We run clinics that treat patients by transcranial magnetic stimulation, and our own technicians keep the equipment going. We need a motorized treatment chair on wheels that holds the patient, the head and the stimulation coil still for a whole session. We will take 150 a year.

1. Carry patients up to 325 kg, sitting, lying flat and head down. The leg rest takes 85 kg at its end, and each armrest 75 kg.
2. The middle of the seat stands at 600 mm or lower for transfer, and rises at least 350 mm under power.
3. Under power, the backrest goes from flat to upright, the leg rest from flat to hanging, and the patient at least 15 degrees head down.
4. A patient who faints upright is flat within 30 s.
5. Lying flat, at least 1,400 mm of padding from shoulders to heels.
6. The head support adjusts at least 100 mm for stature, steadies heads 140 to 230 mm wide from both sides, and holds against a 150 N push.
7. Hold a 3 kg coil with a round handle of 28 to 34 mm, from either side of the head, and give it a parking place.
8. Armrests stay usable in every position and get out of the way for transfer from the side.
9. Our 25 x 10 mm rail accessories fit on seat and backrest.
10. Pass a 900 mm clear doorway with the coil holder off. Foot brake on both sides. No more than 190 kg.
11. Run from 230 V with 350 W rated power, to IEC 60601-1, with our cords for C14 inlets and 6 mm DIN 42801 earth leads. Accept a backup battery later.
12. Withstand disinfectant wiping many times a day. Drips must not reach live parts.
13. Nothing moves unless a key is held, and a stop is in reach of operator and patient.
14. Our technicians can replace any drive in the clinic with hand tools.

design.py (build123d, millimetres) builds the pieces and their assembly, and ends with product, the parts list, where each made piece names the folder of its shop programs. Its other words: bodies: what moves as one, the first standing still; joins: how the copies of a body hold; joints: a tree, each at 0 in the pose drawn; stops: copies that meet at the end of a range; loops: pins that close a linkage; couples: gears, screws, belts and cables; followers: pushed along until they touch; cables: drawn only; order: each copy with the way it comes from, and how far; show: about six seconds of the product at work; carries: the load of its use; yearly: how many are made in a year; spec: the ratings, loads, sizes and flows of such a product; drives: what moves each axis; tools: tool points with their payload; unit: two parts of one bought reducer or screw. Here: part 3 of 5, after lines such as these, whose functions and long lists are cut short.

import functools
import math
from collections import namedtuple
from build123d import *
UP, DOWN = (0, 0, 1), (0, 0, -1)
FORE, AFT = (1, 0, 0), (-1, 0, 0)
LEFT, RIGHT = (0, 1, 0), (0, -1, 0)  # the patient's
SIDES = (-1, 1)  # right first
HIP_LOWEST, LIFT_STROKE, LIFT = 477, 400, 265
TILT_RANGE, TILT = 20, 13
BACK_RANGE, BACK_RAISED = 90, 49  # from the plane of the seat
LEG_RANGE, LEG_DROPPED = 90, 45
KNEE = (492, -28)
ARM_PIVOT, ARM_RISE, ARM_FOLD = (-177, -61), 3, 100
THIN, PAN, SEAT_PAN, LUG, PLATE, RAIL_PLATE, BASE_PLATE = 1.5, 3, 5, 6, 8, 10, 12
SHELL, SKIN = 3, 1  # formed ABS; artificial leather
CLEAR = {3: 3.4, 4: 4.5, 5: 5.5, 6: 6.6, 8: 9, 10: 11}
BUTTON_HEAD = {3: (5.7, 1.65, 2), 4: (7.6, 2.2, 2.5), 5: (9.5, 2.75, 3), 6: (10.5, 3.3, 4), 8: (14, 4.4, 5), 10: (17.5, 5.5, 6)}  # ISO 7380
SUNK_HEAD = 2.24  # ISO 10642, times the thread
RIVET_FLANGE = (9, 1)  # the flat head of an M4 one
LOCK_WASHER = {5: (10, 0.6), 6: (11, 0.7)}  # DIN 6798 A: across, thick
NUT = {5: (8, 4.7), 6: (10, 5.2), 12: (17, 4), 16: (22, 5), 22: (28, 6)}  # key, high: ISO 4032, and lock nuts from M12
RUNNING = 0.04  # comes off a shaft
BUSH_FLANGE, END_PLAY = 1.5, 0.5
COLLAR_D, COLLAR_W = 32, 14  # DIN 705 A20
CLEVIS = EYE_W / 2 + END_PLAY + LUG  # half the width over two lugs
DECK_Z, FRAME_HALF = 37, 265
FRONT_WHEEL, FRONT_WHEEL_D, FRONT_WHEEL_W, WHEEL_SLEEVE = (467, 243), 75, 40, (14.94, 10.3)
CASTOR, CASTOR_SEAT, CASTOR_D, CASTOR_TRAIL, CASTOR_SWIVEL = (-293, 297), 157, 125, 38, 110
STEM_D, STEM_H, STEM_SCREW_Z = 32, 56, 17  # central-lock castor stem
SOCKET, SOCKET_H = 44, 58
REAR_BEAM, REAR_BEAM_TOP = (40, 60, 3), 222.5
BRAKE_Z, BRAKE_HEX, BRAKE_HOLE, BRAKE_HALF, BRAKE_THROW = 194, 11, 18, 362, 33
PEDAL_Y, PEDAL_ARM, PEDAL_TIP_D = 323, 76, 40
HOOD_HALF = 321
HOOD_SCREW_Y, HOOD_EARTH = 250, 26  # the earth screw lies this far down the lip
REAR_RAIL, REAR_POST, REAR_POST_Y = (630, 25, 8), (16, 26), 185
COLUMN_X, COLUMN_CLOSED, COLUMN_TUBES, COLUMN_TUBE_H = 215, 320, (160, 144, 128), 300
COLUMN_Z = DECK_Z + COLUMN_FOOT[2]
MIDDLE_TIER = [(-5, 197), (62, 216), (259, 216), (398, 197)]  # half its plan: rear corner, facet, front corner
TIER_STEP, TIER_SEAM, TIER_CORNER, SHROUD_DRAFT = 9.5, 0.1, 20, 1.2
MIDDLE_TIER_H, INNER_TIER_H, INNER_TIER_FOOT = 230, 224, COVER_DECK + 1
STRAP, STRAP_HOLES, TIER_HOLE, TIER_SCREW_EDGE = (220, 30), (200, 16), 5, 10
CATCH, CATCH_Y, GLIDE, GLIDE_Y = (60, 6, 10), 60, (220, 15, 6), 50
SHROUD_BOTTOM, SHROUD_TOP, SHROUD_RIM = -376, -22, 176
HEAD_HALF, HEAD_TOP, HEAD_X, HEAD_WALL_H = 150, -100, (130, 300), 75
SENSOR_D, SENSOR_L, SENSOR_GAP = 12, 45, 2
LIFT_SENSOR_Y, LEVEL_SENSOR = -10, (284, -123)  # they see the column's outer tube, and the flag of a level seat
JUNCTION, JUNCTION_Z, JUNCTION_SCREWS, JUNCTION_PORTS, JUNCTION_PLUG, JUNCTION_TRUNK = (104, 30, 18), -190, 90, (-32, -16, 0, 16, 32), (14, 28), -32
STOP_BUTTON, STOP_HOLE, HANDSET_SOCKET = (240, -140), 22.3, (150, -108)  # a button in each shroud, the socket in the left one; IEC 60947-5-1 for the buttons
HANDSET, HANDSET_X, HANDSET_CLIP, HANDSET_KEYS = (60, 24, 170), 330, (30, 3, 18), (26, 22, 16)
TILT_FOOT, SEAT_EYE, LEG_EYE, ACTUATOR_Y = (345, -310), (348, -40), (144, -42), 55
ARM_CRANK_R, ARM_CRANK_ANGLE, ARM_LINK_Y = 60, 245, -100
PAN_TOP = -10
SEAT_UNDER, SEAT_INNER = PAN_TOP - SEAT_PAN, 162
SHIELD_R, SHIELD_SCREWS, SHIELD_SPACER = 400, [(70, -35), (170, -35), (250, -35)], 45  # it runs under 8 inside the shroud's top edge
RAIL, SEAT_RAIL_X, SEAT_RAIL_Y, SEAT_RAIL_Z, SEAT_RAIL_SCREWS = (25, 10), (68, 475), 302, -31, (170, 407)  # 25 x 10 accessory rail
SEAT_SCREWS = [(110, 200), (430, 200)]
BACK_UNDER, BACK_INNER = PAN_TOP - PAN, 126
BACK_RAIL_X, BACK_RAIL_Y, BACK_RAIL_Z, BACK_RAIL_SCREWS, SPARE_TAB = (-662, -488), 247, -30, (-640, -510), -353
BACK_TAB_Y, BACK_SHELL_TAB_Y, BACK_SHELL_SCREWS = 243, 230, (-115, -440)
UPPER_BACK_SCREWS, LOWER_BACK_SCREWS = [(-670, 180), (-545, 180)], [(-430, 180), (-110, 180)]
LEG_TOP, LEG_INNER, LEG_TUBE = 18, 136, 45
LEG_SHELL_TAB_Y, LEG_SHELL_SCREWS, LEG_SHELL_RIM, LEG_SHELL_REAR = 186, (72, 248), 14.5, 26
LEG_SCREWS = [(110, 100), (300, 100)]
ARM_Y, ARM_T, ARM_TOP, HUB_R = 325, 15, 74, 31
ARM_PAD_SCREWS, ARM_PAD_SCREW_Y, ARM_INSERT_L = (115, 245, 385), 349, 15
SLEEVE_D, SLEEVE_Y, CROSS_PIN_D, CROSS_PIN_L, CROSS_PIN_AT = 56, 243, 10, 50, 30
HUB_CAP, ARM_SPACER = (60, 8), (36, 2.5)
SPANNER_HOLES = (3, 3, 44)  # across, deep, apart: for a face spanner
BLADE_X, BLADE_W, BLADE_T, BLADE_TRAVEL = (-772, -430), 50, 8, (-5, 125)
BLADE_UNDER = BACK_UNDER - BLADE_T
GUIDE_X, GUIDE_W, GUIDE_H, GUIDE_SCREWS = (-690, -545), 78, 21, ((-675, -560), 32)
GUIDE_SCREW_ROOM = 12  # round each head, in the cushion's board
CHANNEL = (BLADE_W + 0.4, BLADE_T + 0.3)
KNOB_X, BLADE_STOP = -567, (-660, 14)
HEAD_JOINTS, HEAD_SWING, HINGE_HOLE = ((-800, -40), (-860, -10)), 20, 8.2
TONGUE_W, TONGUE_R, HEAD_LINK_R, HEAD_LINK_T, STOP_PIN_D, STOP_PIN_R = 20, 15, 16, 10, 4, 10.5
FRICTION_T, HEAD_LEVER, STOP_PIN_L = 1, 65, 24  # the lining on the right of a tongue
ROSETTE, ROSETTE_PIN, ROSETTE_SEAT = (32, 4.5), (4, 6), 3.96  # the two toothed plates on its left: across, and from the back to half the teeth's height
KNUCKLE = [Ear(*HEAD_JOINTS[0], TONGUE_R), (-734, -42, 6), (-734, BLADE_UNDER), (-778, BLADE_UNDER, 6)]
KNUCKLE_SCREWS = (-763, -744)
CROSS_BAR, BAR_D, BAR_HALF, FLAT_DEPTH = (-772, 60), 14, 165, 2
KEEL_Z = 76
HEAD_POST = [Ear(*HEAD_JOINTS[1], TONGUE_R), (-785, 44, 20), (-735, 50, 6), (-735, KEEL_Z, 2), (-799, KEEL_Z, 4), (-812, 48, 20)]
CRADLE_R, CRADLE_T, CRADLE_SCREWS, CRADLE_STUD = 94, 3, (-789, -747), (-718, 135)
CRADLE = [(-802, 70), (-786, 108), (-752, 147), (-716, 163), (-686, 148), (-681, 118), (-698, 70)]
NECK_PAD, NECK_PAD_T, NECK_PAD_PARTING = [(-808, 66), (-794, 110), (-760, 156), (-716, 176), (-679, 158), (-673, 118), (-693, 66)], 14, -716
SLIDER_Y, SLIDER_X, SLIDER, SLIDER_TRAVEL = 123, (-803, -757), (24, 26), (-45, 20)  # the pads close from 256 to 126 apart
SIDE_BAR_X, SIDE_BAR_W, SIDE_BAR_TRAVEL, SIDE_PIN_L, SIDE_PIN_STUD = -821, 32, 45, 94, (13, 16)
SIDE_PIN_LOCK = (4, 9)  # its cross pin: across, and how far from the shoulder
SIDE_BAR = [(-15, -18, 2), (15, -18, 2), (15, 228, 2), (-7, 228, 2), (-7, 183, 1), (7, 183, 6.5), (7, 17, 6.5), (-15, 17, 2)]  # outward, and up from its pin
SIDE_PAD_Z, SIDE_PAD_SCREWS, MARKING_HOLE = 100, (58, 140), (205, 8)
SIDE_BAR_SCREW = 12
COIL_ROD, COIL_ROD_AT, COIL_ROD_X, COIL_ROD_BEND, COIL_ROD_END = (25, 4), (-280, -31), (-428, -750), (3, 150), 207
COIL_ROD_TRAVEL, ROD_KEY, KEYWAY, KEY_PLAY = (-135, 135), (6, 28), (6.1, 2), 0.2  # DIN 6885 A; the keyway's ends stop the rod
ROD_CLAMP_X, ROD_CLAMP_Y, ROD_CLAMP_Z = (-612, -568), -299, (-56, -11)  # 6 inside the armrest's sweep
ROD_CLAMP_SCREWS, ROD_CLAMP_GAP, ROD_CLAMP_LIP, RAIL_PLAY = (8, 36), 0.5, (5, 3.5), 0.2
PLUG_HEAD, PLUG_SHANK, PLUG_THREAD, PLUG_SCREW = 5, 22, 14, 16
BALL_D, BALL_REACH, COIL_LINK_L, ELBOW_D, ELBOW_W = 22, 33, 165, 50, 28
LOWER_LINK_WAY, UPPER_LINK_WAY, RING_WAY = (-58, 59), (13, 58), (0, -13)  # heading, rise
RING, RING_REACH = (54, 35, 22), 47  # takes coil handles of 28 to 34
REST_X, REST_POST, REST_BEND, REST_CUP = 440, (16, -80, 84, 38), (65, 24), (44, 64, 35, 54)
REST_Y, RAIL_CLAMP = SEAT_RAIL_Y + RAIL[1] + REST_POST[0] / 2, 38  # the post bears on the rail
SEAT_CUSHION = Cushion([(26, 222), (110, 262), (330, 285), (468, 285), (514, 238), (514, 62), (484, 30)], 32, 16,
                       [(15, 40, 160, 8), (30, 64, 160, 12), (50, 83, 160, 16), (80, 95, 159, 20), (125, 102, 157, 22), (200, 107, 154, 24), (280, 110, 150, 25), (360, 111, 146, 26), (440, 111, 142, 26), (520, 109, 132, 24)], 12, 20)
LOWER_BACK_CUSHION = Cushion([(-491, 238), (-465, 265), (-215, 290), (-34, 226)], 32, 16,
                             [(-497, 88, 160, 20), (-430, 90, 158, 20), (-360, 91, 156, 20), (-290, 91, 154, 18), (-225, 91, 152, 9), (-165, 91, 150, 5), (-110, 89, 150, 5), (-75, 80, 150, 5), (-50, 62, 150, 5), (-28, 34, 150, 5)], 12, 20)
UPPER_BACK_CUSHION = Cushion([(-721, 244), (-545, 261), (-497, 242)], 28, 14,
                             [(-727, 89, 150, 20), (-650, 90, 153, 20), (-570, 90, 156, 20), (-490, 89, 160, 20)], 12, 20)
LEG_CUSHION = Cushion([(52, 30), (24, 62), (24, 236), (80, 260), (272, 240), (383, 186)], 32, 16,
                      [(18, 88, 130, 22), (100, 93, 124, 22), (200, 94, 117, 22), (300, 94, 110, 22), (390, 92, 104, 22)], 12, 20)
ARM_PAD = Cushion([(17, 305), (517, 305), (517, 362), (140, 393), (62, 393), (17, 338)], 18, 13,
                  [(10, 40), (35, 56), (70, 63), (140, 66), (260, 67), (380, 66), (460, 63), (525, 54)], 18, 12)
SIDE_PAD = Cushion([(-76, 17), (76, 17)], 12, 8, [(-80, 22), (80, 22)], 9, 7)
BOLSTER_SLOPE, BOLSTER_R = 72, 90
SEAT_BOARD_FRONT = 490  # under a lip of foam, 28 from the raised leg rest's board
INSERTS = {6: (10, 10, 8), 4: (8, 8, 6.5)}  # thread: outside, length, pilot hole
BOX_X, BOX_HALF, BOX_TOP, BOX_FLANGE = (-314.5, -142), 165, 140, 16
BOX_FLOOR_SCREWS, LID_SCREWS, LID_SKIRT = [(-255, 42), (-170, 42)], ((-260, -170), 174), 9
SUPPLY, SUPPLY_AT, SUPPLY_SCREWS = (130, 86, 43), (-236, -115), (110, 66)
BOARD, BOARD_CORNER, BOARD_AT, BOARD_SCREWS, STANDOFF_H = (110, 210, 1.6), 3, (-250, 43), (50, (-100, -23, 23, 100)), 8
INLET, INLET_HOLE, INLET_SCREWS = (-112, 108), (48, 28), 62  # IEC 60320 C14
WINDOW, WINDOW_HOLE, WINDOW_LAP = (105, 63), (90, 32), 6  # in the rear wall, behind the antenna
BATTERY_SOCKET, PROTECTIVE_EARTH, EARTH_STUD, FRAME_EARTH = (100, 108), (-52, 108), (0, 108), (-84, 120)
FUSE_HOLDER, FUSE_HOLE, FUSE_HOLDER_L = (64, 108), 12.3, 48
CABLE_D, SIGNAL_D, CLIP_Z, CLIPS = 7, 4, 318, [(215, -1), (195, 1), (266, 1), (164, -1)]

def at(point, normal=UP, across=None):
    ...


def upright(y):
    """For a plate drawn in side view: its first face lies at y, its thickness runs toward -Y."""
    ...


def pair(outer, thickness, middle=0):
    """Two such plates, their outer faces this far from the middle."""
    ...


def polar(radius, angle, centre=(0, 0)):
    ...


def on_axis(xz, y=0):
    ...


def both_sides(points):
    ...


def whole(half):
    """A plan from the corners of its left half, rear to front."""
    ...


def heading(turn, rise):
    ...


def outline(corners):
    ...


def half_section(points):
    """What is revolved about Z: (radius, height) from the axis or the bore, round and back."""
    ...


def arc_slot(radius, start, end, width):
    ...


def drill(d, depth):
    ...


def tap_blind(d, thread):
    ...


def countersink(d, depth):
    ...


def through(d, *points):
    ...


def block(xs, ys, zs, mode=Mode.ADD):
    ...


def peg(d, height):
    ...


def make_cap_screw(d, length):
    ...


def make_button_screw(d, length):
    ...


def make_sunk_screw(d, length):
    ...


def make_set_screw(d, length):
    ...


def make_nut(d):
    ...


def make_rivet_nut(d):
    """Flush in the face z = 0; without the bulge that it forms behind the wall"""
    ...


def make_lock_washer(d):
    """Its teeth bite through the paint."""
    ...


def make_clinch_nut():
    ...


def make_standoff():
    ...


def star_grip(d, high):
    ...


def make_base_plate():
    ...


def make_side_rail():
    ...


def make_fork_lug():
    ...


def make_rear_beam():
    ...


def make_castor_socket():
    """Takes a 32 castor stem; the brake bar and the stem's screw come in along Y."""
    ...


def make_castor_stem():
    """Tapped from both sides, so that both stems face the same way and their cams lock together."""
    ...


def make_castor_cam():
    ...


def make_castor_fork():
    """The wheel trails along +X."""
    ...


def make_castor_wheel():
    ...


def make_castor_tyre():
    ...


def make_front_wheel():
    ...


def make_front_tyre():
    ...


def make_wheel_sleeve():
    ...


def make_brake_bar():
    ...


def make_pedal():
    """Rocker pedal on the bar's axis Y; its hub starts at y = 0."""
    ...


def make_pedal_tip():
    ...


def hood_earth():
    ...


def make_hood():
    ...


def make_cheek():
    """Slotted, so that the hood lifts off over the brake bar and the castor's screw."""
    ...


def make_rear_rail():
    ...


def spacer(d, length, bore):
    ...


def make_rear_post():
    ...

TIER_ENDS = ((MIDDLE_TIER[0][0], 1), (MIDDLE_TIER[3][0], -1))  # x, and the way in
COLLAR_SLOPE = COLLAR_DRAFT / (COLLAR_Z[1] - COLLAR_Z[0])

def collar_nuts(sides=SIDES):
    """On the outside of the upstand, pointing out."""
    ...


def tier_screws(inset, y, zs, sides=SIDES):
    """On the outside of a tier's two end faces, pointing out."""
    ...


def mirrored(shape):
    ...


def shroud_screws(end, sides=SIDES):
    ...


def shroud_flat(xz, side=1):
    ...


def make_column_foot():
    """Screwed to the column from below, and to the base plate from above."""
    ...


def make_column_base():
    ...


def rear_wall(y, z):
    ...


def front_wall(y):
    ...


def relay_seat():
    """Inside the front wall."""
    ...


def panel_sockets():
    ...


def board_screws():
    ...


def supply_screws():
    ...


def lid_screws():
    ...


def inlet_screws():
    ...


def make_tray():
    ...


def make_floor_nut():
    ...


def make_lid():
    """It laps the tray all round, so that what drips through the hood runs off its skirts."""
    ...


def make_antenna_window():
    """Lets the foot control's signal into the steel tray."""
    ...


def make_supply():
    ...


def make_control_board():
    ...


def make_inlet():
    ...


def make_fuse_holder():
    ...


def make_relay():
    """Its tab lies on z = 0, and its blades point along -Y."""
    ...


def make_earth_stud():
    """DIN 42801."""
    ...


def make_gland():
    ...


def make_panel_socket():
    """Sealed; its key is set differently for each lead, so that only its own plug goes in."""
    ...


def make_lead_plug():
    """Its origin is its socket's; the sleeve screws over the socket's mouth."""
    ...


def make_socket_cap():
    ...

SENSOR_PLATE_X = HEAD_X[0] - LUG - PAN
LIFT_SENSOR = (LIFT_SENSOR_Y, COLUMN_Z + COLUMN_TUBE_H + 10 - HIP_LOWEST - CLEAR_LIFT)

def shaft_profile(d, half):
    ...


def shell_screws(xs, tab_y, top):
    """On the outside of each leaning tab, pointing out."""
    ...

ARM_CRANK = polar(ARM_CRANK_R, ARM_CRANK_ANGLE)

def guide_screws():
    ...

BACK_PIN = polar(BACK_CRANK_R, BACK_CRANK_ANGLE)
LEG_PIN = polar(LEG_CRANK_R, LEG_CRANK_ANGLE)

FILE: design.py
HUB_CAP_PROFILE = [(0, -13), (4, -13), (5, -12), (5, -3), (3.9, -3), (3.9, 0), (HUB_CAP[0] / 2, 0), (HUB_CAP[0] / 2, HUB_CAP[1] - 2), (HUB_CAP[0] / 2 - 2, HUB_CAP[1]), (0, HUB_CAP[1])]


def make_hub_cap():
    with BuildPart() as cap:
        revolve(half_section(HUB_CAP_PROFILE))
        with Locations(*[(0, side * SPANNER_HOLES[2] / 2, HUB_CAP[1]) for side in SIDES]):
            drill(*SPANNER_HOLES[:2])
    return cap.part


# ---- Upholstery: board, foam and cover; the underside is z = 0
def cushion_plan(cushion, inset):
    corners = cushion.plan if cushion is ARM_PAD else whole(cushion.plan)
    with BuildSketch() as plan:
        add(outline([(x, y, cushion.corner) for x, y in corners]))
        if inset:
            offset(amount=-inset)
    return plan.sketch


def board_plan(cushion, inset):
    """The seat's board ends short of the knee."""
    with BuildSketch() as plan:
        add(cushion_plan(cushion, inset))
        if cushion is SEAT_CUSHION:
            split(bisect_by=Plane.YZ.offset(SEAT_BOARD_FRONT - inset), keep=Keep.BOTTOM)
    return plan.sketch


def cushion_row(x, height, hollow=0, depth=0):
    """A section across: level, or hollow between two bolsters."""
    with BuildSketch(Plane.YZ.offset(x)) as row:
        with BuildLine():
            if hollow:
                FilletPolyline((420, height), (hollow + BOLSTER_SLOPE, height), (hollow, height - depth), (-hollow, height - depth), (-hollow - BOLSTER_SLOPE, height), (-420, height), radius=BOLSTER_R)
            else:
                Line((420, height), (-420, height))
            Polyline((-420, height), (-420, -5), (420, -5), (420, height))
        make_face()
    return row.sketch


def cushion_body(cushion, inset):
    rows = cushion.rows
    slopes = [(b[1] - a[1]) / (b[0] - a[0]) for a, b in zip(rows[:1] + rows[:-1], rows[1:] + rows[-1:])]
    with BuildPart() as body:
        loft([cushion_row(x, height - inset * math.hypot(1, slope), *hollow) for (x, height, *hollow), slope in zip(rows, slopes)])
        extrude(Pos(0, 0, inset) * cushion_plan(cushion, inset), 150, mode=Mode.INTERSECT)
        walls = [edge for face in body.faces() if abs(face.normal_at().Z) < 0.01 for edge in face.edges()]
        fillet([edge for edge in body.edges() if edge in walls and min(v.Z for v in edge.vertices()) > cushion.board], cushion.edge - inset)
    return body.part


def cushion_board(cushion, screws, d):
    """Plywood, with a rebate for the cover's hem and pilot holes for the inserts."""
    with BuildPart() as board:
        extrude(Pos(0, 0, SKIN) * board_plan(cushion, SKIN), cushion.board - SKIN)
        extrude(board_plan(cushion, cushion.hem + 1), SKIN)
        through(INSERTS[d][2], *screws)
    return board.part


def cushion_foam(cushion):
    with BuildPart() as foam:
        add(cushion_body(cushion, SKIN))
        split(bisect_by=Plane.XY.offset(cushion.board))
    return foam.part


def cushion_cover(cushion):
    """The outer skin, the inner skin, and the edge of the hem that is turned under the board."""
    opening = extrude(board_plan(cushion, cushion.hem), SKIN, mode=Mode.PRIVATE)
    skins = list(opening.faces().sort_by(Axis.Z)[1:-1])
    for inset in (0, SKIN):
        underside, *others = cushion_body(cushion, inset).faces().sort_by(Axis.Z)
        skins += [*others, Face(underside.outer_wire(), [Pos(0, 0, inset) * board_plan(cushion, cushion.hem).wire()])]
    with BuildPart() as cover:
        add(Solid(Shell(skins)).fix())
    return cover.part


def make_seat_board():
    return cushion_board(SEAT_CUSHION, both_sides(SEAT_SCREWS), 6)


def make_seat_foam():
    with BuildPart() as foam:
        add(cushion_body(SEAT_CUSHION, SKIN))
        block((0, SEAT_BOARD_FRONT - SKIN), (-300, 300), (0, SEAT_CUSHION.board), Mode.SUBTRACT)
    return foam.part


def make_seat_cover():
    return cushion_cover(SEAT_CUSHION)


def make_lower_back_board():
    return cushion_board(LOWER_BACK_CUSHION, both_sides(LOWER_BACK_SCREWS), 6)


def make_lower_back_foam():
    return cushion_foam(LOWER_BACK_CUSHION)


def make_lower_back_cover():
    return cushion_cover(LOWER_BACK_CUSHION)


def make_upper_back_board():
    with BuildPart() as board:
        add(cushion_board(UPPER_BACK_CUSHION, both_sides(UPPER_BACK_SCREWS), 6))
        through(GUIDE_SCREW_ROOM, *guide_screws())
    return board.part


def make_upper_back_foam():
    return cushion_foam(UPPER_BACK_CUSHION)


def make_upper_back_cover():
    return cushion_cover(UPPER_BACK_CUSHION)


def make_leg_board():
    return cushion_board(LEG_CUSHION, both_sides(LEG_SCREWS), 6)


def make_leg_foam():
    return cushion_foam(LEG_CUSHION)


def make_leg_cover():
    return cushion_cover(LEG_CUSHION)


def make_left_arm_board():
    return cushion_board(ARM_PAD, [(x, ARM_PAD_SCREW_Y) for x in ARM_PAD_SCREWS], 6)


def make_left_arm_foam():
    return cushion_foam(ARM_PAD)


def make_left_arm_cover():
    return cushion_cover(ARM_PAD)


def make_side_pad_board():
    return cushion_board(SIDE_PAD, [(z - SIDE_PAD_Z, 0) for z in SIDE_PAD_SCREWS], 4)


def make_side_pad_foam():
    return cushion_foam(SIDE_PAD)


def make_side_pad_cover():
    return cushion_cover(SIDE_PAD)


def make_right_arm_board():
    return mirrored(make_left_arm_board())


def make_right_arm_foam():
    return mirrored(make_left_arm_foam())


def make_right_arm_cover():
    return mirrored(make_left_arm_cover())


# ---- Headrest
HEAD_LINK_L = math.dist(*HEAD_JOINTS)
HEAD_LINK_ANGLE = math.degrees(math.atan2(HEAD_JOINTS[1][1] - HEAD_JOINTS[0][1], HEAD_JOINTS[1][0] - HEAD_JOINTS[0][0]))
STOP_PINS = polar(STOP_PIN_R, HEAD_LINK_ANGLE, HEAD_JOINTS[0]), polar(-STOP_PIN_R, HEAD_LINK_ANGLE, HEAD_JOINTS[1])
CRADLE_AXIS = KEEL_Z + CRADLE_R


def rosette_pins(centre, angle=HEAD_LINK_ANGLE):
    return [polar(side * STOP_PIN_R, angle + 90, centre) for side in SIDES]


def rosette_holes(points, z):
    with Locations(*[at((*point, z), UP if z else DOWN) for point in points]):
        drill(ROSETTE_SEAT, ROSETTE_PIN[1] + 1)


def make_blade():
    top, bottom = BLADE_X
    x, y = BLADE_STOP
    with BuildPart() as blade:
        with BuildSketch():
            with Locations(((top + bottom) / 2, 0)):
                RectangleRounded(bottom - top, BLADE_W, 8)
            with Locations((x + sum(BLADE_TRAVEL) / 2, y)):
                SlotCenterToCenter(BLADE_TRAVEL[1] - BLADE_TRAVEL[0] - 0.5, 6.5, mode=Mode.SUBTRACT)
        extrude(amount=-BLADE_T)
        with Locations(*[(x, 0) for x in KNUCKLE_SCREWS]):
            countersink(6, BLADE_T)
    return blade.part


def make_blade_guide():
    """Lies under the pan, channel up."""
    with BuildPart() as guide:
        with BuildSketch():
            with Locations((sum(GUIDE_X) / 2, 0)):
                RectangleRounded(GUIDE_X[1] - GUIDE_X[0], GUIDE_W, 5)
        extrude(amount=-GUIDE_H)
        block((GUIDE_X[0], GUIDE_X[1]), (-CHANNEL[0] / 2, CHANNEL[0] / 2), (-CHANNEL[1], 0), Mode.SUBTRACT)
        with Locations(*guide_screws()):
            tap_blind(5, 11)
        through(10, (KNOB_X, 0))
        through(6, BLADE_STOP)
    return guide.part


def make_knuckle():
    with BuildPart() as knuckle:
        extrude(outline(KNUCKLE), TONGUE_W)
        through(HINGE_HOLE, HEAD_JOINTS[0])
        through(STOP_PIN_D, STOP_PINS[0])
        rosette_holes(rosette_pins(HEAD_JOINTS[0]), 0)
        with Locations(*[at((x, BLADE_UNDER, TONGUE_W / 2), LEFT) for x in KNUCKLE_SCREWS]):
            tap_blind(6, 12)
    return knuckle.part


def make_head_link():
    """Tapped at the origin, clear at the far end; the pair lies head to tail."""
    with BuildPart() as link:
        with BuildSketch():
            with Locations((HEAD_LINK_L / 2, 0)):
                SlotCenterToCenter(HEAD_LINK_L, 2 * HEAD_LINK_R)
                with PolarLocations(HEAD_LINK_L / 2, 2):
                    add(arc_slot(STOP_PIN_R, 180 - HEAD_SWING + 0.5, 180 + HEAD_SWING - 0.5, STOP_PIN_D + 0.2), mode=Mode.SUBTRACT)
        extrude(amount=HEAD_LINK_T)
        through(8, (0, 0))
        through(HINGE_HOLE, (HEAD_LINK_L, 0))
        rosette_holes(rosette_pins((0, 0), 0) + rosette_pins((HEAD_LINK_L, 0), 0), HEAD_LINK_T)
    return link.part


@functools.cache
def make_rosette():
    """Its back is z = 0. Its face is drawn at half the height of its 60 teeth"""
    with BuildPart() as plate:
        peg(*ROSETTE)
        through(HINGE_HOLE, (0, 0))
        with Locations(*[at((*point, 0), DOWN) for point in rosette_pins((0, 0), 0)]):
            peg(*ROSETTE_PIN)
        chamfer(plate.edges().group_by(Axis.Z)[0], 0.4)
    return plate.part


def make_friction_washer():
    """Lines a tongue, and is keyed to it by the stop pin."""
    with BuildPart() as washer:
        peg(2 * TONGUE_R, FRICTION_T)
        through(HINGE_HOLE, (0, 0))
        through(STOP_PIN_D + 0.2, (STOP_PIN_R, 0))
    return washer.part


def make_head_post():
    with BuildPart() as post:
        extrude(outline(HEAD_POST), TONGUE_W)
        through(HINGE_HOLE, HEAD_JOINTS[1])
        through(STOP_PIN_D, STOP_PINS[1])
        rosette_holes(rosette_pins(HEAD_JOINTS[1]), 0)
        through(BAR_D, CROSS_BAR)
        with Locations(*[at((x, KEEL_Z, TONGUE_W / 2), LEFT) for x in CRADLE_SCREWS]):
            tap_blind(5, 10)
        with Locations(at((CROSS_BAR[0], CROSS_BAR[1] - 20, TONGUE_W / 2), RIGHT)):
            drill(6, 20)
    return post.part


FLAT_MARGIN = 3  # half a thumb screw
CROSS_BAR_FLATS = [(-5, 5), *[sorted(side * (SLIDER_Y + end + way * FLAT_MARGIN) for end, way in zip(SLIDER_TRAVEL, SIDES)) for side in SIDES]]
SIDE_PIN_FLAT = (SLIDER_X[0] - SIDE_BAR_X - FLAT_MARGIN, SLIDER_X[0] - SIDE_BAR_X + SIDE_BAR_TRAVEL + FLAT_MARGIN)


def flats(spans):
    """On the -Y side of a bar along Z: a thumb screw bears there, and their ends are its stops."""
    for span in spans:
        block((-BAR_D, BAR_D), (-BAR_D, FLAT_DEPTH - BAR_D / 2), span, Mode.SUBTRACT)


def make_cross_bar():
    with BuildPart() as bar:
        revolve(half_section(shaft_profile(BAR_D, BAR_HALF)))
        flats(CROSS_BAR_FLATS)
    return bar.part


SIDE_PIN_PROFILE = [(0, -SIDE_PIN_STUD[1]), (SIDE_PIN_STUD[0] / 2 - 0.6, -SIDE_PIN_STUD[1]), (SIDE_PIN_STUD[0] / 2 + 0.02, 1 - SIDE_PIN_STUD[1]), (SIDE_PIN_STUD[0] / 2 + 0.02, 0),
                    ((BAR_D - RUNNING) / 2, 0), ((BAR_D - RUNNING) / 2, SIDE_PIN_L - 1), ((BAR_D - RUNNING) / 2 - 1, SIDE_PIN_L), (0, SIDE_PIN_L)]


def make_side_pin():
    with BuildPart() as pin:
        revolve(half_section(SIDE_PIN_PROFILE))
        flats([SIDE_PIN_FLAT])
        with Locations(at((BAR_D / 2, 0, -SIDE_PIN_LOCK[1]), FORE)):
            drill(SIDE_PIN_LOCK[0], BAR_D)
    return pin.part

SLIDER_OUTLINE = [(SLIDER_X[end] - CROSS_BAR[0], side * SLIDER[1] / 2, 5 if end else 2) for end, side in ((0, -1), (1, -1), (1, 1), (0, 1))]


def make_slider():
    """Its bore is the origin; drawn in side view."""
    wide, high = SLIDER
    with BuildPart() as slider:
        extrude(outline(SLIDER_OUTLINE), wide)
        through(BAR_D, (0, 0))
        through(SIDE_PIN_LOCK[0], (SLIDER_OUTLINE[0][0] + SIDE_PIN_LOCK[1], 0))
        with Locations(at((SLIDER_OUTLINE[0][0], 0, wide / 2), AFT)):
            drill(SIDE_PIN_STUD[0], SIDE_PIN_STUD[1] + 2)
        with Locations(at((0, -high / 2, wide / 2), RIGHT)):
            drill(6, high / 2)
    return slider.part


SIDE_BAR_OUT, SIDE_BAR_IN = SIDE_BAR[1][0], SIDE_BAR[5][0]


def make_side_bar():
    """Its bore is the origin; X points away from the head, Y up the bar."""
    with BuildPart() as bar:
        extrude(outline(SIDE_BAR), SIDE_BAR_W)
        through(BAR_D, (0, 0))
        with Locations(at((0, SIDE_BAR[0][1], SIDE_BAR_W / 2), RIGHT)):
            drill(6, -SIDE_BAR[0][1])
        with Locations(at((SIDE_BAR_OUT, MARKING_HOLE[0], SIDE_BAR_W / 2), FORE)):
            drill(MARKING_HOLE[1], 30)
        with Locations(*[at((SIDE_BAR_OUT, y, SIDE_BAR_W / 2), FORE) for y in SIDE_PAD_SCREWS]):
            countersink(4, SIDE_BAR_OUT - SIDE_BAR_IN)
        with Locations(at((SIDE_BAR_OUT, SIDE_BAR_SCREW, SIDE_BAR_W / 2), FORE)):
            tap_blind(4, 12)
            Cone(2, SUNK_HEAD * 2, SUNK_HEAD * 2 - 2, align=(Align.CENTER, Align.CENTER, Align.MAX), mode=Mode.SUBTRACT)
    return bar.part


def teardrop(points):
    """The cradle's side view, drawn right through it."""
    with BuildPart() as prism:
        with BuildSketch(Plane.XZ):
            with BuildLine():
                Spline(*points)
                Line(points[-1], points[0])
            make_face()
        extrude(amount=2 * CRADLE_R, both=True)
    return prism.part


def cradle_studs():
    x, z = CRADLE_STUD
    y = math.sqrt(CRADLE_R ** 2 - (CRADLE_AXIS - z) ** 2)
    return [at((x, side * y, z), (0, side * y, z - CRADLE_AXIS)) for side in SIDES]


def make_cradle():
    with BuildPart() as blank:
        with Locations(at((CRADLE[0][0] - 20, 0, CRADLE_AXIS), FORE, UP)):
            peg(2 * CRADLE_R, 200)
        add(teardrop(CRADLE), mode=Mode.INTERSECT)
    with BuildPart() as cradle:
        thicken(blank.faces().filter_by(GeomType.CYLINDER)[0], -CRADLE_T)
        with Locations(*[(x, 0, KEEL_Z + 2 * CRADLE_T) for x in CRADLE_SCREWS]):
            drill(CLEAR[5], 3 * CRADLE_T)
        with Locations(*[place * Pos(0, 0, 1) for place in cradle_studs()]):
            drill(5, 2 * CRADLE_T)
    return cradle.part


def make_neck_pad():
    with BuildPart() as pad:
        with BuildSketch(Plane.YZ.offset(NECK_PAD[0][0] - 20)):
            with Locations((0, CRADLE_AXIS)):
                Circle(CRADLE_R - CRADLE_T)
                Circle(CRADLE_R - CRADLE_T - NECK_PAD_T, mode=Mode.SUBTRACT)
        extrude(amount=200)
        add(teardrop(NECK_PAD), mode=Mode.INTERSECT)
        with Locations(*[at((x, 0, KEEL_Z), DOWN) for x in CRADLE_SCREWS]):
            drill(12, CRADLE_T + 4)
    return pad.part


# ---- Coil rod, jointed arm and ring
def bent_path(first, radius, angle, second):
    """Along X, then bending toward Y."""
    with BuildLine() as path:
        straight = Line((0, 0), (first, 0))
        bend = JernArc(straight @ 1, straight % 1, radius, angle)
        PolarLine(bend @ 1, second, angle)
    return path.wire()


ROD_PATH = (COIL_ROD_X[0] - COIL_ROD_X[1], COIL_ROD_BEND[1], COIL_ROD_BEND[0], COIL_ROD_END)
REST_PATH = (REST_POST[2] - REST_POST[1], REST_BEND[1], REST_BEND[0], REST_POST[3])


def path_end(path):
    wire = bent_path(*path)
    return at(wire @ 1, wire % 1, UP)


ROD_CLAMP_MIDDLE, ROD_CLAMP_L = sum(ROD_CLAMP_X) / 2, ROD_CLAMP_X[1] - ROD_CLAMP_X[0]
KEYWAY_ENDS = [COIL_ROD_X[0] - ROD_CLAMP_MIDDLE + end + side * (ROD_KEY[1] - ROD_KEY[0]) / 2 for end, side in zip(COIL_ROD_TRAVEL, SIDES)]  # the cutter's centre
KEY_UNDER = COIL_ROD[0] / 2 - KEYWAY[1] + KEY_PLAY


def make_coil_rod():
    d, wall = COIL_ROD
    with BuildPart() as rod:
        with BuildSketch(Plane.YZ):
            Circle(d / 2)
            Circle(d / 2 - wall, mode=Mode.SUBTRACT)
        sweep(path=bent_path(*ROD_PATH))
        with Locations(path_end(ROD_PATH) * at((d / 2, 0, -PLUG_SCREW), FORE)):
            drill(4, wall + 1)
        with BuildSketch(Plane.XZ.offset(d / 2)):
            with Locations((sum(KEYWAY_ENDS) / 2, 0)):
                SlotCenterToCenter(KEYWAY_ENDS[1] - KEYWAY_ENDS[0], KEYWAY[0])
        extrude(amount=-KEYWAY[1], mode=Mode.SUBTRACT)
    return rod.part


def make_rod_key():
    wide, length = ROD_KEY
    with BuildPart() as key:
        with BuildSketch():
            SlotOverall(length, wide)
        extrude(amount=wide)
    return key.part


PLUG_R = COIL_ROD[0] / 2 - COIL_ROD[1] - 0.1
PLUG_PROFILE = [(0, -PLUG_SHANK), (PLUG_R - 1, -PLUG_SHANK), (PLUG_R, 1 - PLUG_SHANK), (PLUG_R, 0), (COIL_ROD[0] / 2 - 0.1, 0), (COIL_ROD[0] / 2 - 0.1, PLUG_HEAD - 1), (COIL_ROD[0] / 2 - 1.1, PLUG_HEAD), (0, PLUG_HEAD)]


def make_rod_plug():
    with BuildPart() as plug:
        revolve(half_section(PLUG_PROFILE))
        with Locations((0, 0, PLUG_HEAD)):
            tap_blind(8, PLUG_THREAD)
    return plug.part


def make_rod_cap():
    """Ribbed insert for the rod's lower end."""
    r, grip = COIL_ROD[0] / 2 - 0.1, COIL_ROD[0] / 2 - COIL_ROD[1] + 0.05
    with BuildPart() as cap:
        revolve(half_section([(0, 0), (grip - 2.5, 0), (grip - 2.5, -12), (grip - 1, -12), (grip, -10), (grip, 0), (r, 0), (r - 1.5, 3), (0, 4)]))
    return cap.part


ROD_CLAMP_BORE = COIL_ROD[0] + 0.2
RAIL_FACE, RAIL_MIDDLE = -BACK_RAIL_Y - RAIL[1] - COIL_ROD_AT[0], BACK_RAIL_Z - COIL_ROD_AT[1]  # from the rod
JAW_X = (RAIL_FACE - RAIL_PLAY, RAIL_FACE + RAIL[1] + RAIL_PLAY, RAIL_FACE + RAIL[1] + ROD_CLAMP_LIP[0])  # the rail's groove, and the lip's back
ROD_CLAMP_HOLES = [((ROD_CLAMP_BORE / 2 + JAW_X[0]) / 2, z) for z in ROD_CLAMP_SCREWS]


def jaw_levels(side):
    """From the seam: a half's back, the rail's edge, and the tip of the lip."""
    edge = RAIL_MIDDLE + side * RAIL[0] / 2
    return ROD_CLAMP_Z[side > 0] - COIL_ROD_AT[1], edge, edge - side * ROD_CLAMP_LIP[1]


def clamp_section(side):
    """The halves meet outside the rod, and gape between rod and rail, so that their screws pinch the rail."""
    outer, back = ROD_CLAMP_Y - COIL_ROD_AT[0], jaw_levels(side)[0]
    with BuildSketch() as section:
        add(outline([(outer, 0), (0, 0), (0, side * ROD_CLAMP_GAP), (JAW_X[2], side * ROD_CLAMP_GAP), (JAW_X[2], back, 2), (outer, back, 5)][::side]))
        Circle(ROD_CLAMP_BORE / 2, mode=Mode.SUBTRACT)
    return section.sketch


def clamp_half(side):
    """The rod's axis is Z; +X hooks round the rail. It fits either rail, turned end for end."""
    _, edge, tip = jaw_levels(side)
    with BuildPart() as half:
        extrude(clamp_section(side), ROD_CLAMP_L)
        block(JAW_X[::2], (0, tip), (0, ROD_CLAMP_L), Mode.SUBTRACT)
        block(JAW_X[:2], (0, edge), (0, ROD_CLAMP_L), Mode.SUBTRACT)
    return half.part


def make_rod_clamp():
    """The lower half, with the tommy screw."""
    bottom = jaw_levels(-1)[0]
    with BuildPart() as clamp:
        add(clamp_half(-1))
        with Locations(at((0, bottom, ROD_CLAMP_L / 2), RIGHT)):
            drill(10, -bottom)
        with Locations(*[at((x, bottom, z), RIGHT) for x, z in ROD_CLAMP_HOLES]):
            drill(CLEAR[5], -bottom)
    return clamp.part


def make_rod_clamp_cap():
    """The upper half, with the key's seat."""
    top = jaw_levels(1)[0]
    with BuildPart() as cap:
        add(clamp_half(1))
        with BuildSketch(Plane.XZ):
            with Locations((0, ROD_CLAMP_L / 2)):
                SlotOverall(*ROD_KEY[::-1], rotation=90)
        extrude(amount=-KEY_UNDER - ROD_KEY[0], mode=Mode.SUBTRACT)
        with Locations(*[at((x, top, z), LEFT) for x, z in ROD_CLAMP_HOLES]):
            drill(5, top)
    return cap.part


def ball_stud(reach):
    """The ball is the origin; the shoulder lies at z = reach."""
    with BuildPart() as stud:
        Sphere(BALL_D / 2 - 0.03)
        peg(9, reach)
        with Locations((0, 0, reach)):
            peg(8, 8)
        with BuildSketch(Plane.XY.offset(reach)):
            RegularPolygon(6, 6, major_radius=False)
        extrude(amount=min(20.5 - reach, -1))
    return stud.part


def make_foot_ball():
    return ball_stud(BALL_REACH)


def make_tip_ball():
    return ball_stud(RING_REACH - RING[0] / 2 + 1)


def make_arm_socket():
    """The ball is the origin, the link runs along Z, and the mouth opens toward +X."""
    with BuildPart() as socket:
        revolve(half_section([(0, -16), (11, -16), (17, -9), (18, 2), (12, 42), (6.5, 42), (6.5, 20), (0, 20)]))
        Sphere(BALL_D / 2, mode=Mode.SUBTRACT)
        with Locations(Rot(0, -74, 0)):
            Cone(48, 0, 30, align=(Align.CENTER, Align.CENTER, Align.MAX), mode=Mode.SUBTRACT)
    return socket.part


def make_arm_tube():
    with BuildPart() as tube:
        revolve(half_section([(0, 20), (6.5, 20), (6.5, COIL_LINK_L + ELBOW_D / 2 + 1), (8, COIL_LINK_L + ELBOW_D / 2 + 1), (8, COIL_LINK_L + ELBOW_D / 2 + 7), (5, COIL_LINK_L + ELBOW_D / 2 + 9), (0, COIL_LINK_L + ELBOW_D / 2 + 9)]))
    return tube.part


def make_upper_arm_tube():
    with BuildPart() as tube:
        with Locations((0, 0, 20)):
            peg(13, COIL_LINK_L - 20)
    return tube.part


def make_lower_elbow():
    """Its tube crosses along X at the origin; the knob sits on +Z."""
    r, half = ELBOW_D / 2, ELBOW_W / 2
    with BuildPart() as elbow:
        revolve(half_section([(0, -half - 12), (9, -half - 12), (9, -half - 7), (5, -half - 7), (5, -half), (r, -half), (r, half), (r - 9, half + 12), (0, half + 12)]))
        with Locations(at((r, 0, 0), FORE)):
            drill(13, ELBOW_D)
    return elbow.part


def make_upper_elbow():
    r, half = ELBOW_D / 2, ELBOW_W / 2
    with BuildPart() as elbow:
        revolve(half_section([(0, -half - 6), (r - 5, -half - 6), (r, -half - 1), (r, half), (5.03, half), (5.03, half - 7), (9.03, half - 7), (9.03, half - 12.1), (0, half - 12.1)]))
        with Locations(at((r, 0, -6), FORE)):
            drill(13, r)
    return elbow.part


def make_arm_knob():
    with BuildPart() as knob:
        revolve(half_section([(0, 0), (11, 0), (10, 20), (16, 32), (0, 32)]))
        with Locations((0, 0, 31)):
            add(star_grip(68, 24))
    return knob.part


def make_coil_ring():
    """The ball stud enters from -X, the clamp lever from +X."""
    outside, bore, wide = RING
    with BuildPart() as ring:
        add(spacer(outside, wide, bore))
        block((-outside, 1 - outside / 2), (-outside, outside), (0, wide), Mode.SUBTRACT)
        with Locations(at((-outside / 2, 0, wide / 2), AFT)):
            drill(8, outside / 2)
        with Locations(at((outside / 2, 0, wide / 2), FORE)):
            drill(6, outside / 2)
    return ring.part


def make_rest_post():
    with BuildPart() as post:
        with BuildSketch(Plane.YZ):
            Circle(REST_POST[0] / 2)
        sweep(path=bent_path(*REST_PATH))
    return post.part


REST_CUP_PROFILE = [(0, 0), (REST_CUP[0] / 2 - 2, 0), (REST_CUP[0] / 2, 2), (REST_CUP[0] / 2, REST_CUP[1] - 1), (REST_CUP[0] / 2 - 1, REST_CUP[1]), (0, REST_CUP[1])]


def make_rest_cup():
    """Parks the coil by its handle."""
    _, length, bore, depth = REST_CUP
    with BuildPart() as cup:
        revolve(half_section(REST_CUP_PROFILE))
        with Locations((0, 0, length)):
            drill(bore, depth)
        with Locations(at((0, REST_CUP[0] / 2, length / 2), LEFT)):
            drill(4, REST_CUP[0] / 2)
    return cup.part


def make_rest_knob():
    """Knurled knob M4 x 12."""
    with BuildPart() as knob:
        revolve(half_section([(0, -12), (2, -12), (2, 0), (8.5, 0), (9, 0.5), (9, 6), (8, 7), (0, 7)]))
    return knob.part


def make_rail_clamp():
    """Side rail clamp: its screw drives the post onto the rail, and draws the two lips against the rail's back. The origin lies on that face, +Y points out."""
    (high, thick), post = RAIL, REST_Y - SEAT_RAIL_Y
    with BuildPart() as clamp:
        block((-15, 15), (-5, RAIL_CLAMP), (-20, 17))
        fillet(clamp.edges().filter_by(Axis.X), 3)
        block((-15, 15), (0, thick + 1), (-high / 2 - 0.3, high / 2), Mode.SUBTRACT)
        block((-15, 15), (-5, 0), (-9, 9), Mode.SUBTRACT)
        with BuildSketch():
            with Locations((0, post)):
                SlotCenterToCenter(1, REST_POST[0] + 0.2, rotation=90)
        extrude(amount=high, both=True, mode=Mode.SUBTRACT)
        with Locations(at((0, RAIL_CLAMP, 0), LEFT)):
            drill(6, RAIL_CLAMP - post)
    return clamp.part


def point(frame, *local):
    return (frame * Pos(*local)).position


def way(frame, local):
    return point(frame, *local) - frame.position


def within(frame, places):
    return [frame * place for place in places]


def outward(x, y, z):
    return [at((x, side * y, z), (0, side, 0), FORE) for side in SIDES]


def inward(x, y, z):
    return [at((x, side * y, z), (0, -side, 0), FORE) for side in SIDES]


def upward(points, z):
    return [Pos(x, y, z) for x, y in points]


def downward(points, z):
    return [at((x, y, z), DOWN) for x, y in points]


def lifted(places, height):
    return [place * Pos(0, 0, height) for place in places]


def behind(places, depth):
    """On the far face of a wall, turned round."""
    return [place * Pos(0, 0, -depth) * Rot(180, 0, 0) for place in places]


def square_to(axis, toward):
    return toward - axis * toward.dot(axis)


HEAD = Pos(0, 0, HIP_LOWEST + LIFT)
SEAT = HEAD * Rot(0, -TILT, 0)
BACK = SEAT * Rot(0, BACK_RAISED, 0)
LEG = SEAT * Pos(on_axis(KNEE)) * Rot(0, LEG_DROPPED, 0)
ARM_CRANKS = BACK * Pos(on_axis(ARM_PIVOT)) * Rot(0, -BACK_RAISED, 0)
ARMS = ARM_CRANKS * Rot(0, -ARM_RISE, 0)
BRAKE = Pos(CASTOR[0], 0, BRAKE_Z) * Rot(0, BRAKE_THROW, 0)

SOCKETS = [at((CASTOR[0], side * CASTOR[1], CASTOR_SEAT), UP, (side, 0, 0)) for side in SIDES]
STEMS = [Pos(socket.position) for socket in SOCKETS]
FORKS = [stem * Rot(0, 0, CASTOR_SWIVEL) for stem in STEMS]
CASTOR_WHEELS = [fork * at((CASTOR_TRAIL, 0, CASTOR_D / 2 - CASTOR_SEAT), LEFT) for fork in FORKS]
FRONT_WHEELS = outward(*FRONT_WHEEL, FRONT_WHEEL_D / 2)
PEDALS = [BRAKE * at((0, side * PEDAL_Y, 0), UP, (side, 0, 0)) for side in SIDES]
HOOD_TOP = REAR_BEAM_TOP + THIN
RAIL_TOP = HOOD_TOP + REAR_POST[1] + REAR_RAIL[2]
*LEAD_SOCKETS, BATTERY_PLACE = panel_sockets()
EARTH_STACK = LOCK_WASHER[6][1] + NUT[6][1]
EARTH_WASHERS = behind([rear_wall(*EARTH_STUD), rear_wall(*PROTECTIVE_EARTH)], THIN) + behind([rear_wall(*PROTECTIVE_EARTH)], THIN + EARTH_STACK)
BOARD_TOP = DECK_Z + STANDOFF_H + BOARD[2]
CLIP_PLACES = [at((x, side * COLUMN_TUBES[0] / 2, CLIP_Z), UP, (side, 0, 0)) for x, side in CLIPS]

MIDDLE_TIER_FOOT = HEAD.position.Z + SHROUD_BOTTOM + THIN + CATCH[1] - MIDDLE_TIER_H
SHROUD_SCREWS = within(HEAD, shroud_screws("rear") + shroud_screws("front"))
STOP_PLACES, HANDSET_PLUG = [HEAD * shroud_flat(STOP_BUTTON, side) for side in SIDES], HEAD * shroud_flat(HANDSET_SOCKET)
HANDSET_PLACE = SEAT * Pos(HANDSET_X, SEAT_RAIL_Y + RAIL[1], SEAT_RAIL_Z + RAIL[0] / 2)
JUNCTION_PLACE = HEAD * at((SENSOR_PLATE_X, 0, JUNCTION_Z), AFT, LEFT)
SENSORS = within(HEAD, [at((COLUMN_X - COLUMN_TUBES[0] / 2 - SENSOR_GAP, *LIFT_SENSOR), FORE), at(on_axis(LEVEL_SENSOR, SENSOR_GAP - SEAT_INNER - PLATE), RIGHT)])
SENSOR_WALLS = within(HEAD, [at((SENSOR_PLATE_X + PAN, *LIFT_SENSOR), FORE), at(on_axis(LEVEL_SENSOR, -HEAD_HALF - PLATE), RIGHT)])
SENSOR_NUTS = SENSOR_WALLS + behind(SENSOR_WALLS[:1], PAN) + behind(SENSOR_WALLS[1:], PLATE)


def tier_halves(foot, height):
    return [Pos(0, 0, foot + height / 2) * Rot(turn, 0, 0) for turn in (180, 0)]


def seam_straps(inset, z, along):
    return [at((x + inside * (inset + SHELL), 0, z), (inside, 0, 0), along) for x, inside in TIER_ENDS]


INNER_SCREW_Z, MIDDLE_TIER_Z = INNER_TIER_FOOT + INNER_TIER_H - TIER_SCREW_EDGE, MIDDLE_TIER_FOOT + MIDDLE_TIER_H / 2
STRAPS = seam_straps(TIER_STEP, INNER_SCREW_Z - STRAP_HOLES[1] / 2, LEFT) + seam_straps(0, MIDDLE_TIER_Z, UP)
INNER_TIER_SCREWS = tier_screws(TIER_STEP, STRAP_HOLES[0] / 2, [INNER_SCREW_Z])
MIDDLE_TIER_SCREWS = tier_screws(0, STRAP_HOLES[1] / 2, [MIDDLE_TIER_Z + side * STRAP_HOLES[0] / 2 for side in SIDES])
COLLAR_SCREWS = lifted(collar_nuts(), RIVET_FLANGE[1] + SHELL + (RIVET_FLANGE[0] + BUTTON_HEAD[4][0]) / 2 * COLLAR_SLOPE)
GLIDES = ([at(((MIDDLE_TIER[1][0] + MIDDLE_TIER[2][0]) / 2, side * (MIDDLE_TIER[1][1] - SHELL), MIDDLE_TIER_Z), (0, -side, 0), UP) for side in SIDES]
          + [Pos(0, side * GLIDE_Y, 0) * place for place in seam_straps(0, MIDDLE_TIER_Z, UP) for side in SIDES])
CATCHES = [at((x - inside * CATCH[2] / 2, side * CATCH_Y, MIDDLE_TIER_FOOT + MIDDLE_TIER_H - CATCH[1]), UP, LEFT) for x, inside in TIER_ENDS for side in SIDES]

# The eight clevis pins: the frame of the lugs, the eye in it, the plane it works in, and the side of the pin's head
EYES = [(HEAD, TILT_FOOT, 0, -1), (SEAT, SEAT_EYE, 0, -1), (SEAT, SEAT_EYE, ACTUATOR_Y, 1), (BACK, BACK_PIN, ACTUATOR_Y, 1),
        (SEAT, LEG_EYE, -ACTUATOR_Y, 1), (LEG, LEG_PIN, -ACTUATOR_Y, -1), (SEAT, ARM_CRANK, ARM_LINK_Y, 1), (ARM_CRANKS, ARM_CRANK, ARM_LINK_Y, 1)]
EYE = [point(frame, *on_axis(eye, y)) for frame, eye, y, _ in EYES]
CLIP_WAYS = [FORE, DOWN, DOWN, DOWN, DOWN, DOWN, DOWN, AFT]  # where each clip comes from
PINS = [at(eye + Vector(0, side * CLEVIS, 0), (0, side, 0), -Vector(clip)) for eye, (*_, side), clip in zip(EYE, EYES, CLIP_WAYS)]


def between(first, second, left):
    """X runs from one eye to the other."""
    along = (second - first).normalized()
    return at(first, along.cross(Vector(left)), along), at(second, along.cross(Vector(left)), along)


TILT_CASE, TILT_ROD = between(*EYE[0:2], RIGHT)
BACK_CASE, BACK_ROD = between(*EYE[2:4], RIGHT)
LEG_CASE, LEG_ROD = between(*EYE[4:6], LEFT)
ARM_LINK_PLACE = between(*EYE[6:8], LEFT)[0] * upright(0)

HIP_BUSHES = within(SEAT, inward(0, SEAT_INNER, 0))
BUSHES = (within(SEAT, [at((0, ARM_LINK_Y + side * CLEVIS, 0), (0, side, 0)) for side in SIDES])
          + within(BACK, outward(0, BACK_INNER + PLATE, 0)) + within(LEG, outward(0, LEG_INNER + PLATE, 0)))
COLLARS = [SEAT * at(on_axis(KNEE, side * (SEAT_INNER - COLLAR_W / 2)), LEFT, DOWN) for side in SIDES]
PIVOT_SHIMS = within(BACK, outward(0, BACK_INNER + PLATE + BUSH_FLANGE, 0)) + within(LEG, outward(0, LEG_INNER + PLATE + BUSH_FLANGE, 0))
SHIELD_PLACES = [SEAT * place for x, z in SHIELD_SCREWS for place in outward(x, SEAT_INNER + PLATE, z)]
SLEEVES = within(ARMS, outward(0, SLEEVE_Y, 0))
ARM_PAD_POINTS = both_sides([(x, ARM_PAD_SCREW_Y) for x in ARM_PAD_SCREWS])
SEAT_TOP, BACK_TOP, LEG_REST_TOP, ARM_PADS = SEAT * Pos(0, 0, PAN_TOP), BACK * Pos(0, 0, PAN_TOP), LEG * Pos(0, 0, LEG_TOP), ARMS * Pos(0, 0, ARM_TOP + PAN)
BACK_SHELL_PLACES = within(BACK, lifted(shell_screws(BACK_SHELL_SCREWS, BACK_SHELL_TAB_Y, PAN_TOP), SHELL))
LEG_SHELL_PLACES = within(LEG, lifted(shell_screws(LEG_SHELL_SCREWS, LEG_SHELL_TAB_Y, LEG_TOP), SHELL))

HEAD_LINK = BACK * Pos(on_axis(HEAD_JOINTS[0])) * Rot(0, -HEAD_LINK_ANGLE, 0)
LINK_Y = (TONGUE_W / 2 + FRICTION_T + HEAD_LINK_T, TONGUE_W / 2 + 2 * ROSETTE[1] + HEAD_LINK_T)  # the links' outer faces: right, left
HEAD_LINKS = [HEAD_LINK * at((0, -LINK_Y[0], 0), LEFT, FORE), HEAD_LINK * at((HEAD_LINK_L, LINK_Y[1], 0), RIGHT, AFT)]
FRICTION_WASHERS = [HEAD_LINK * at((x, -TONGUE_W / 2, 0), RIGHT, pin) for x, pin in ((0, FORE), (HEAD_LINK_L, AFT))]
TONGUE_ROSETTES = [HEAD_LINK * at((x, TONGUE_W / 2, 0), LEFT, FORE) for x in (0, HEAD_LINK_L)]
HEAD_LEVERS = [BACK * at(on_axis(joint, side * LINK_Y[side > 0]), (0, side, 0), handle) for joint, side, handle in zip(HEAD_JOINTS, (1, -1), ((-4, 0, -1), (2, 0, -3)))]
SIDE_BARS = [BACK * at((SIDE_BAR_X - side * SIDE_BAR_W / 2, side * SLIDER_Y, CROSS_BAR[1]), (side, 0, 0), (0, side, 0)) for side in SIDES]
SIDE_PADS = [bar * at((SIDE_BAR_IN, SIDE_PAD_Z, SIDE_BAR_W / 2), AFT, LEFT) for bar in SIDE_BARS]
SIDE_PAD_HOLES = [pad * Pos(z - SIDE_PAD_Z, 0, 0) for z in SIDE_PAD_SCREWS for pad in SIDE_PADS]
FLAT_Z = CROSS_BAR[1] - BAR_D / 2 + FLAT_DEPTH

ROD_CLAMP = BACK * at((ROD_CLAMP_X[0], *COIL_ROD_AT), FORE, LEFT)
ROD = BACK * at((COIL_ROD_X[0], *COIL_ROD_AT), RIGHT, AFT)
ROD_END = ROD * path_end(ROD_PATH)
FOOT_BALL = ROD_END * Pos(0, 0, PLUG_HEAD + BALL_REACH) * Rot(180, 0, 0)
LOWER_WAY, UPPER_WAY, TO_RING = heading(*LOWER_LINK_WAY), heading(*UPPER_LINK_WAY), heading(*RING_WAY)
ELBOW_AXIS = LOWER_WAY.cross(UPPER_WAY).normalized()
LOWER_LINK = at(FOOT_BALL.position, LOWER_WAY, square_to(LOWER_WAY, way(FOOT_BALL, UP)))
LOWER_ELBOW = at(point(LOWER_LINK, 0, 0, COIL_LINK_L), ELBOW_AXIS, LOWER_WAY)
UPPER_ELBOW = at(point(LOWER_ELBOW, 0, 0, -ELBOW_W), ELBOW_AXIS, UPPER_WAY)
UPPER_LINK = at(point(UPPER_ELBOW, COIL_LINK_L, 0, -6), -UPPER_WAY, square_to(UPPER_WAY, TO_RING))
COIL_RING = at(UPPER_LINK.position + TO_RING * RING_REACH, RIGHT, TO_RING)
REST = SEAT * at((REST_X, REST_Y, REST_POST[1]), LEFT, UP)
REST_END = REST * path_end(REST_PATH)


def cross_pins(y):
    return [ARMS * at((-CROSS_PIN_L / 2, side * y, 0), FORE) for side in SIDES]


def placed(piece, places):
    return [place * piece for place in places]


if __name__ == "__main__":
    assembly = Compound(children=[
        Pos(0, 0, DECK_Z) * make_base_plate(),  # Base plate-1
        *placed(make_side_rail(), pair(FRAME_HALF + RAIL_PLATE, RAIL_PLATE)),  # Side rail
        *placed(make_fork_lug(), pair(2 * FRONT_WHEEL[1] - FRAME_HALF, RAIL_PLATE)),  # Fork lug
        Pos(CASTOR[0], 0, REAR_BEAM_TOP - REAR_BEAM[1] / 2) * make_rear_beam(),  # Rear beam-1
        *placed(make_rivet_nut(6), upward(both_sides([(CASTOR[0], y) for y in (REAR_POST_Y, HOOD_SCREW_Y)]), REAR_BEAM_TOP)),  # Beam nut
        *placed(make_castor_socket(), SOCKETS),  # Castor socket
        *placed(make_castor_stem(), STEMS),  # Castor stem
        *placed(make_castor_cam(), [BRAKE * Pos(0, side * CASTOR[1], 0) for side in SIDES]),  # Castor cam
        *placed(make_castor_fork(), FORKS),  # Castor fork
        *placed(make_castor_wheel(), CASTOR_WHEELS),  # Castor wheel
        *placed(make_castor_tyre(), CASTOR_WHEELS),  # Castor tyre
        *placed(make_button_screw(8, 20), outward(CASTOR[0], CASTOR[1] + SOCKET / 2, CASTOR_SEAT + STEM_SCREW_Z)),  # Castor screw
        *placed(make_front_wheel(), FRONT_WHEELS),  # Front wheel
        *placed(make_front_tyre(), FRONT_WHEELS),  # Front tyre
        *placed(make_wheel_sleeve(), FRONT_WHEELS),  # Wheel sleeve
        *placed(make_cap_screw(10, 65), outward(FRONT_WHEEL[0], FRAME_HALF + RAIL_PLATE, FRONT_WHEEL_D / 2)),  # Axle screw
        BRAKE * Rot(0, 30, 0) * make_brake_bar(),  # Brake bar-1
        *placed(make_pedal(), PEDALS),  # Pedal
        *placed(make_pedal_tip(), within(BRAKE, upward(both_sides([(-PEDAL_ARM, PEDAL_Y + 35)]), 6))),  # Red pedal tip
        *placed(make_pedal_tip(), within(BRAKE, upward(both_sides([(PEDAL_ARM, PEDAL_Y + 35)]), 6))),  # Green pedal tip
        *placed(make_set_screw(6, 6), [pedal * at((0, 10, -BRAKE_HEX / 2 - 6), DOWN) for pedal in PEDALS]),  # Pedal screw
        Pos() * make_hood(),  # Hood-1
        *placed(make_cheek(), pair(HOOD_HALF + THIN, THIN)),  # Cheek
        *placed(make_button_screw(6, 12), upward(both_sides([(CASTOR[0], HOOD_SCREW_Y)]), HOOD_TOP)),  # Hood screw
        hood_earth() * make_button_screw(5, 10),  # Hood earth screw-1
        *placed(make_nut(5), behind([hood_earth()], THIN)),  # Hood earth nut
        *placed(make_rear_post(), upward(both_sides([(CASTOR[0], REAR_POST_Y)]), HOOD_TOP)),  # Rear post
        at((CASTOR[0], 0, RAIL_TOP), UP, LEFT) * make_rear_rail(),  # Rear rail-1
        *placed(make_sunk_screw(6, 45), upward(both_sides([(CASTOR[0], REAR_POST_Y)]), RAIL_TOP)),  # Rear rail screw

        Pos() * make_tray(),  # Tray-1
        *placed(make_floor_nut(), upward(both_sides(BOX_FLOOR_SCREWS), DECK_Z + THIN)),  # Floor nut
        *placed(make_button_screw(5, 16), downward(both_sides(BOX_FLOOR_SCREWS), DECK_Z - BASE_PLATE)),  # Tray floor screw
        *placed(make_standoff(), upward(board_screws(), DECK_Z)),  # Standoff
        Pos(*BOARD_AT, DECK_Z + STANDOFF_H) * make_control_board(),  # Control board-1
        *placed(make_button_screw(3, 6), upward(board_screws(), BOARD_TOP)),  # Board screw
        Pos(*SUPPLY_AT, DECK_Z + THIN) * make_supply(),  # Power supply-1
        *placed(make_button_screw(3, 6), downward(supply_screws(), DECK_Z)),  # Supply screw
        rear_wall(*INLET) * make_inlet(),  # Mains inlet-1
        *placed(make_clinch_nut(), behind(inlet_screws(), THIN)),  # Inlet nut
        *placed(make_button_screw(4, 8), lifted(inlet_screws(), 3)),  # Inlet screw
        rear_wall(*EARTH_STUD) * make_earth_stud(),  # Earth stud-1
        rear_wall(*PROTECTIVE_EARTH) * make_button_screw(6, 16),  # Protective earth screw-1
        *placed(make_lock_washer(6), EARTH_WASHERS),  # Earth washer
        *placed(make_nut(6), lifted(EARTH_WASHERS, LOCK_WASHER[6][1])),  # Earth nut
        Pos(*FRAME_EARTH, DECK_Z) * make_lock_washer(5),  # Frame earth washer-1
        Pos(*FRAME_EARTH, DECK_Z + LOCK_WASHER[5][1]) * make_button_screw(5, 10),  # Frame earth screw-1
        front_wall(FRAME_EARTH[1]) * make_gland(),  # Gland-1
        *placed(make_nut(16), behind([front_wall(FRAME_EARTH[1])], THIN)),  # Gland nut
        *placed(make_panel_socket(), LEAD_SOCKETS),  # Lead socket
        *placed(make_lead_plug(), LEAD_SOCKETS),  # Lead plug
        BATTERY_PLACE * make_panel_socket(),  # Battery socket-1
        BATTERY_PLACE * make_socket_cap(),  # Battery socket cap-1
        *placed(make_nut(16), behind(panel_sockets(), THIN)),  # Socket nut
        rear_wall(*FUSE_HOLDER) * make_fuse_holder(),  # Battery fuse holder-1
        *placed(make_nut(12), behind([rear_wall(*FUSE_HOLDER)], THIN)),  # Fuse holder nut
        relay_seat() * make_relay(),  # Changeover relay-1
        *placed(make_button_screw(5, 12), behind([relay_seat()], THIN)),  # Relay screw
        relay_seat() * Pos(0, 0, 3) * make_nut(5),  # Relay nut-1

        rear_wall(*WINDOW) * make_antenna_window(),  # Antenna window-1
        Pos(0, 0, BOX_TOP) * make_lid(),  # Lid-1
        *placed(make_clinch_nut(), downward(lid_screws(), BOX_TOP - THIN)),  # Lid nut
        *placed(make_button_screw(4, 8), upward(lid_screws(), BOX_TOP + SHELL)),  # Lid screw

        Pos(0, 0, DECK_Z) * make_column_foot(),  # Column foot-1
        Pos(COLUMN_X, 0, COLUMN_Z) * make_column_base(),  # Column base-1
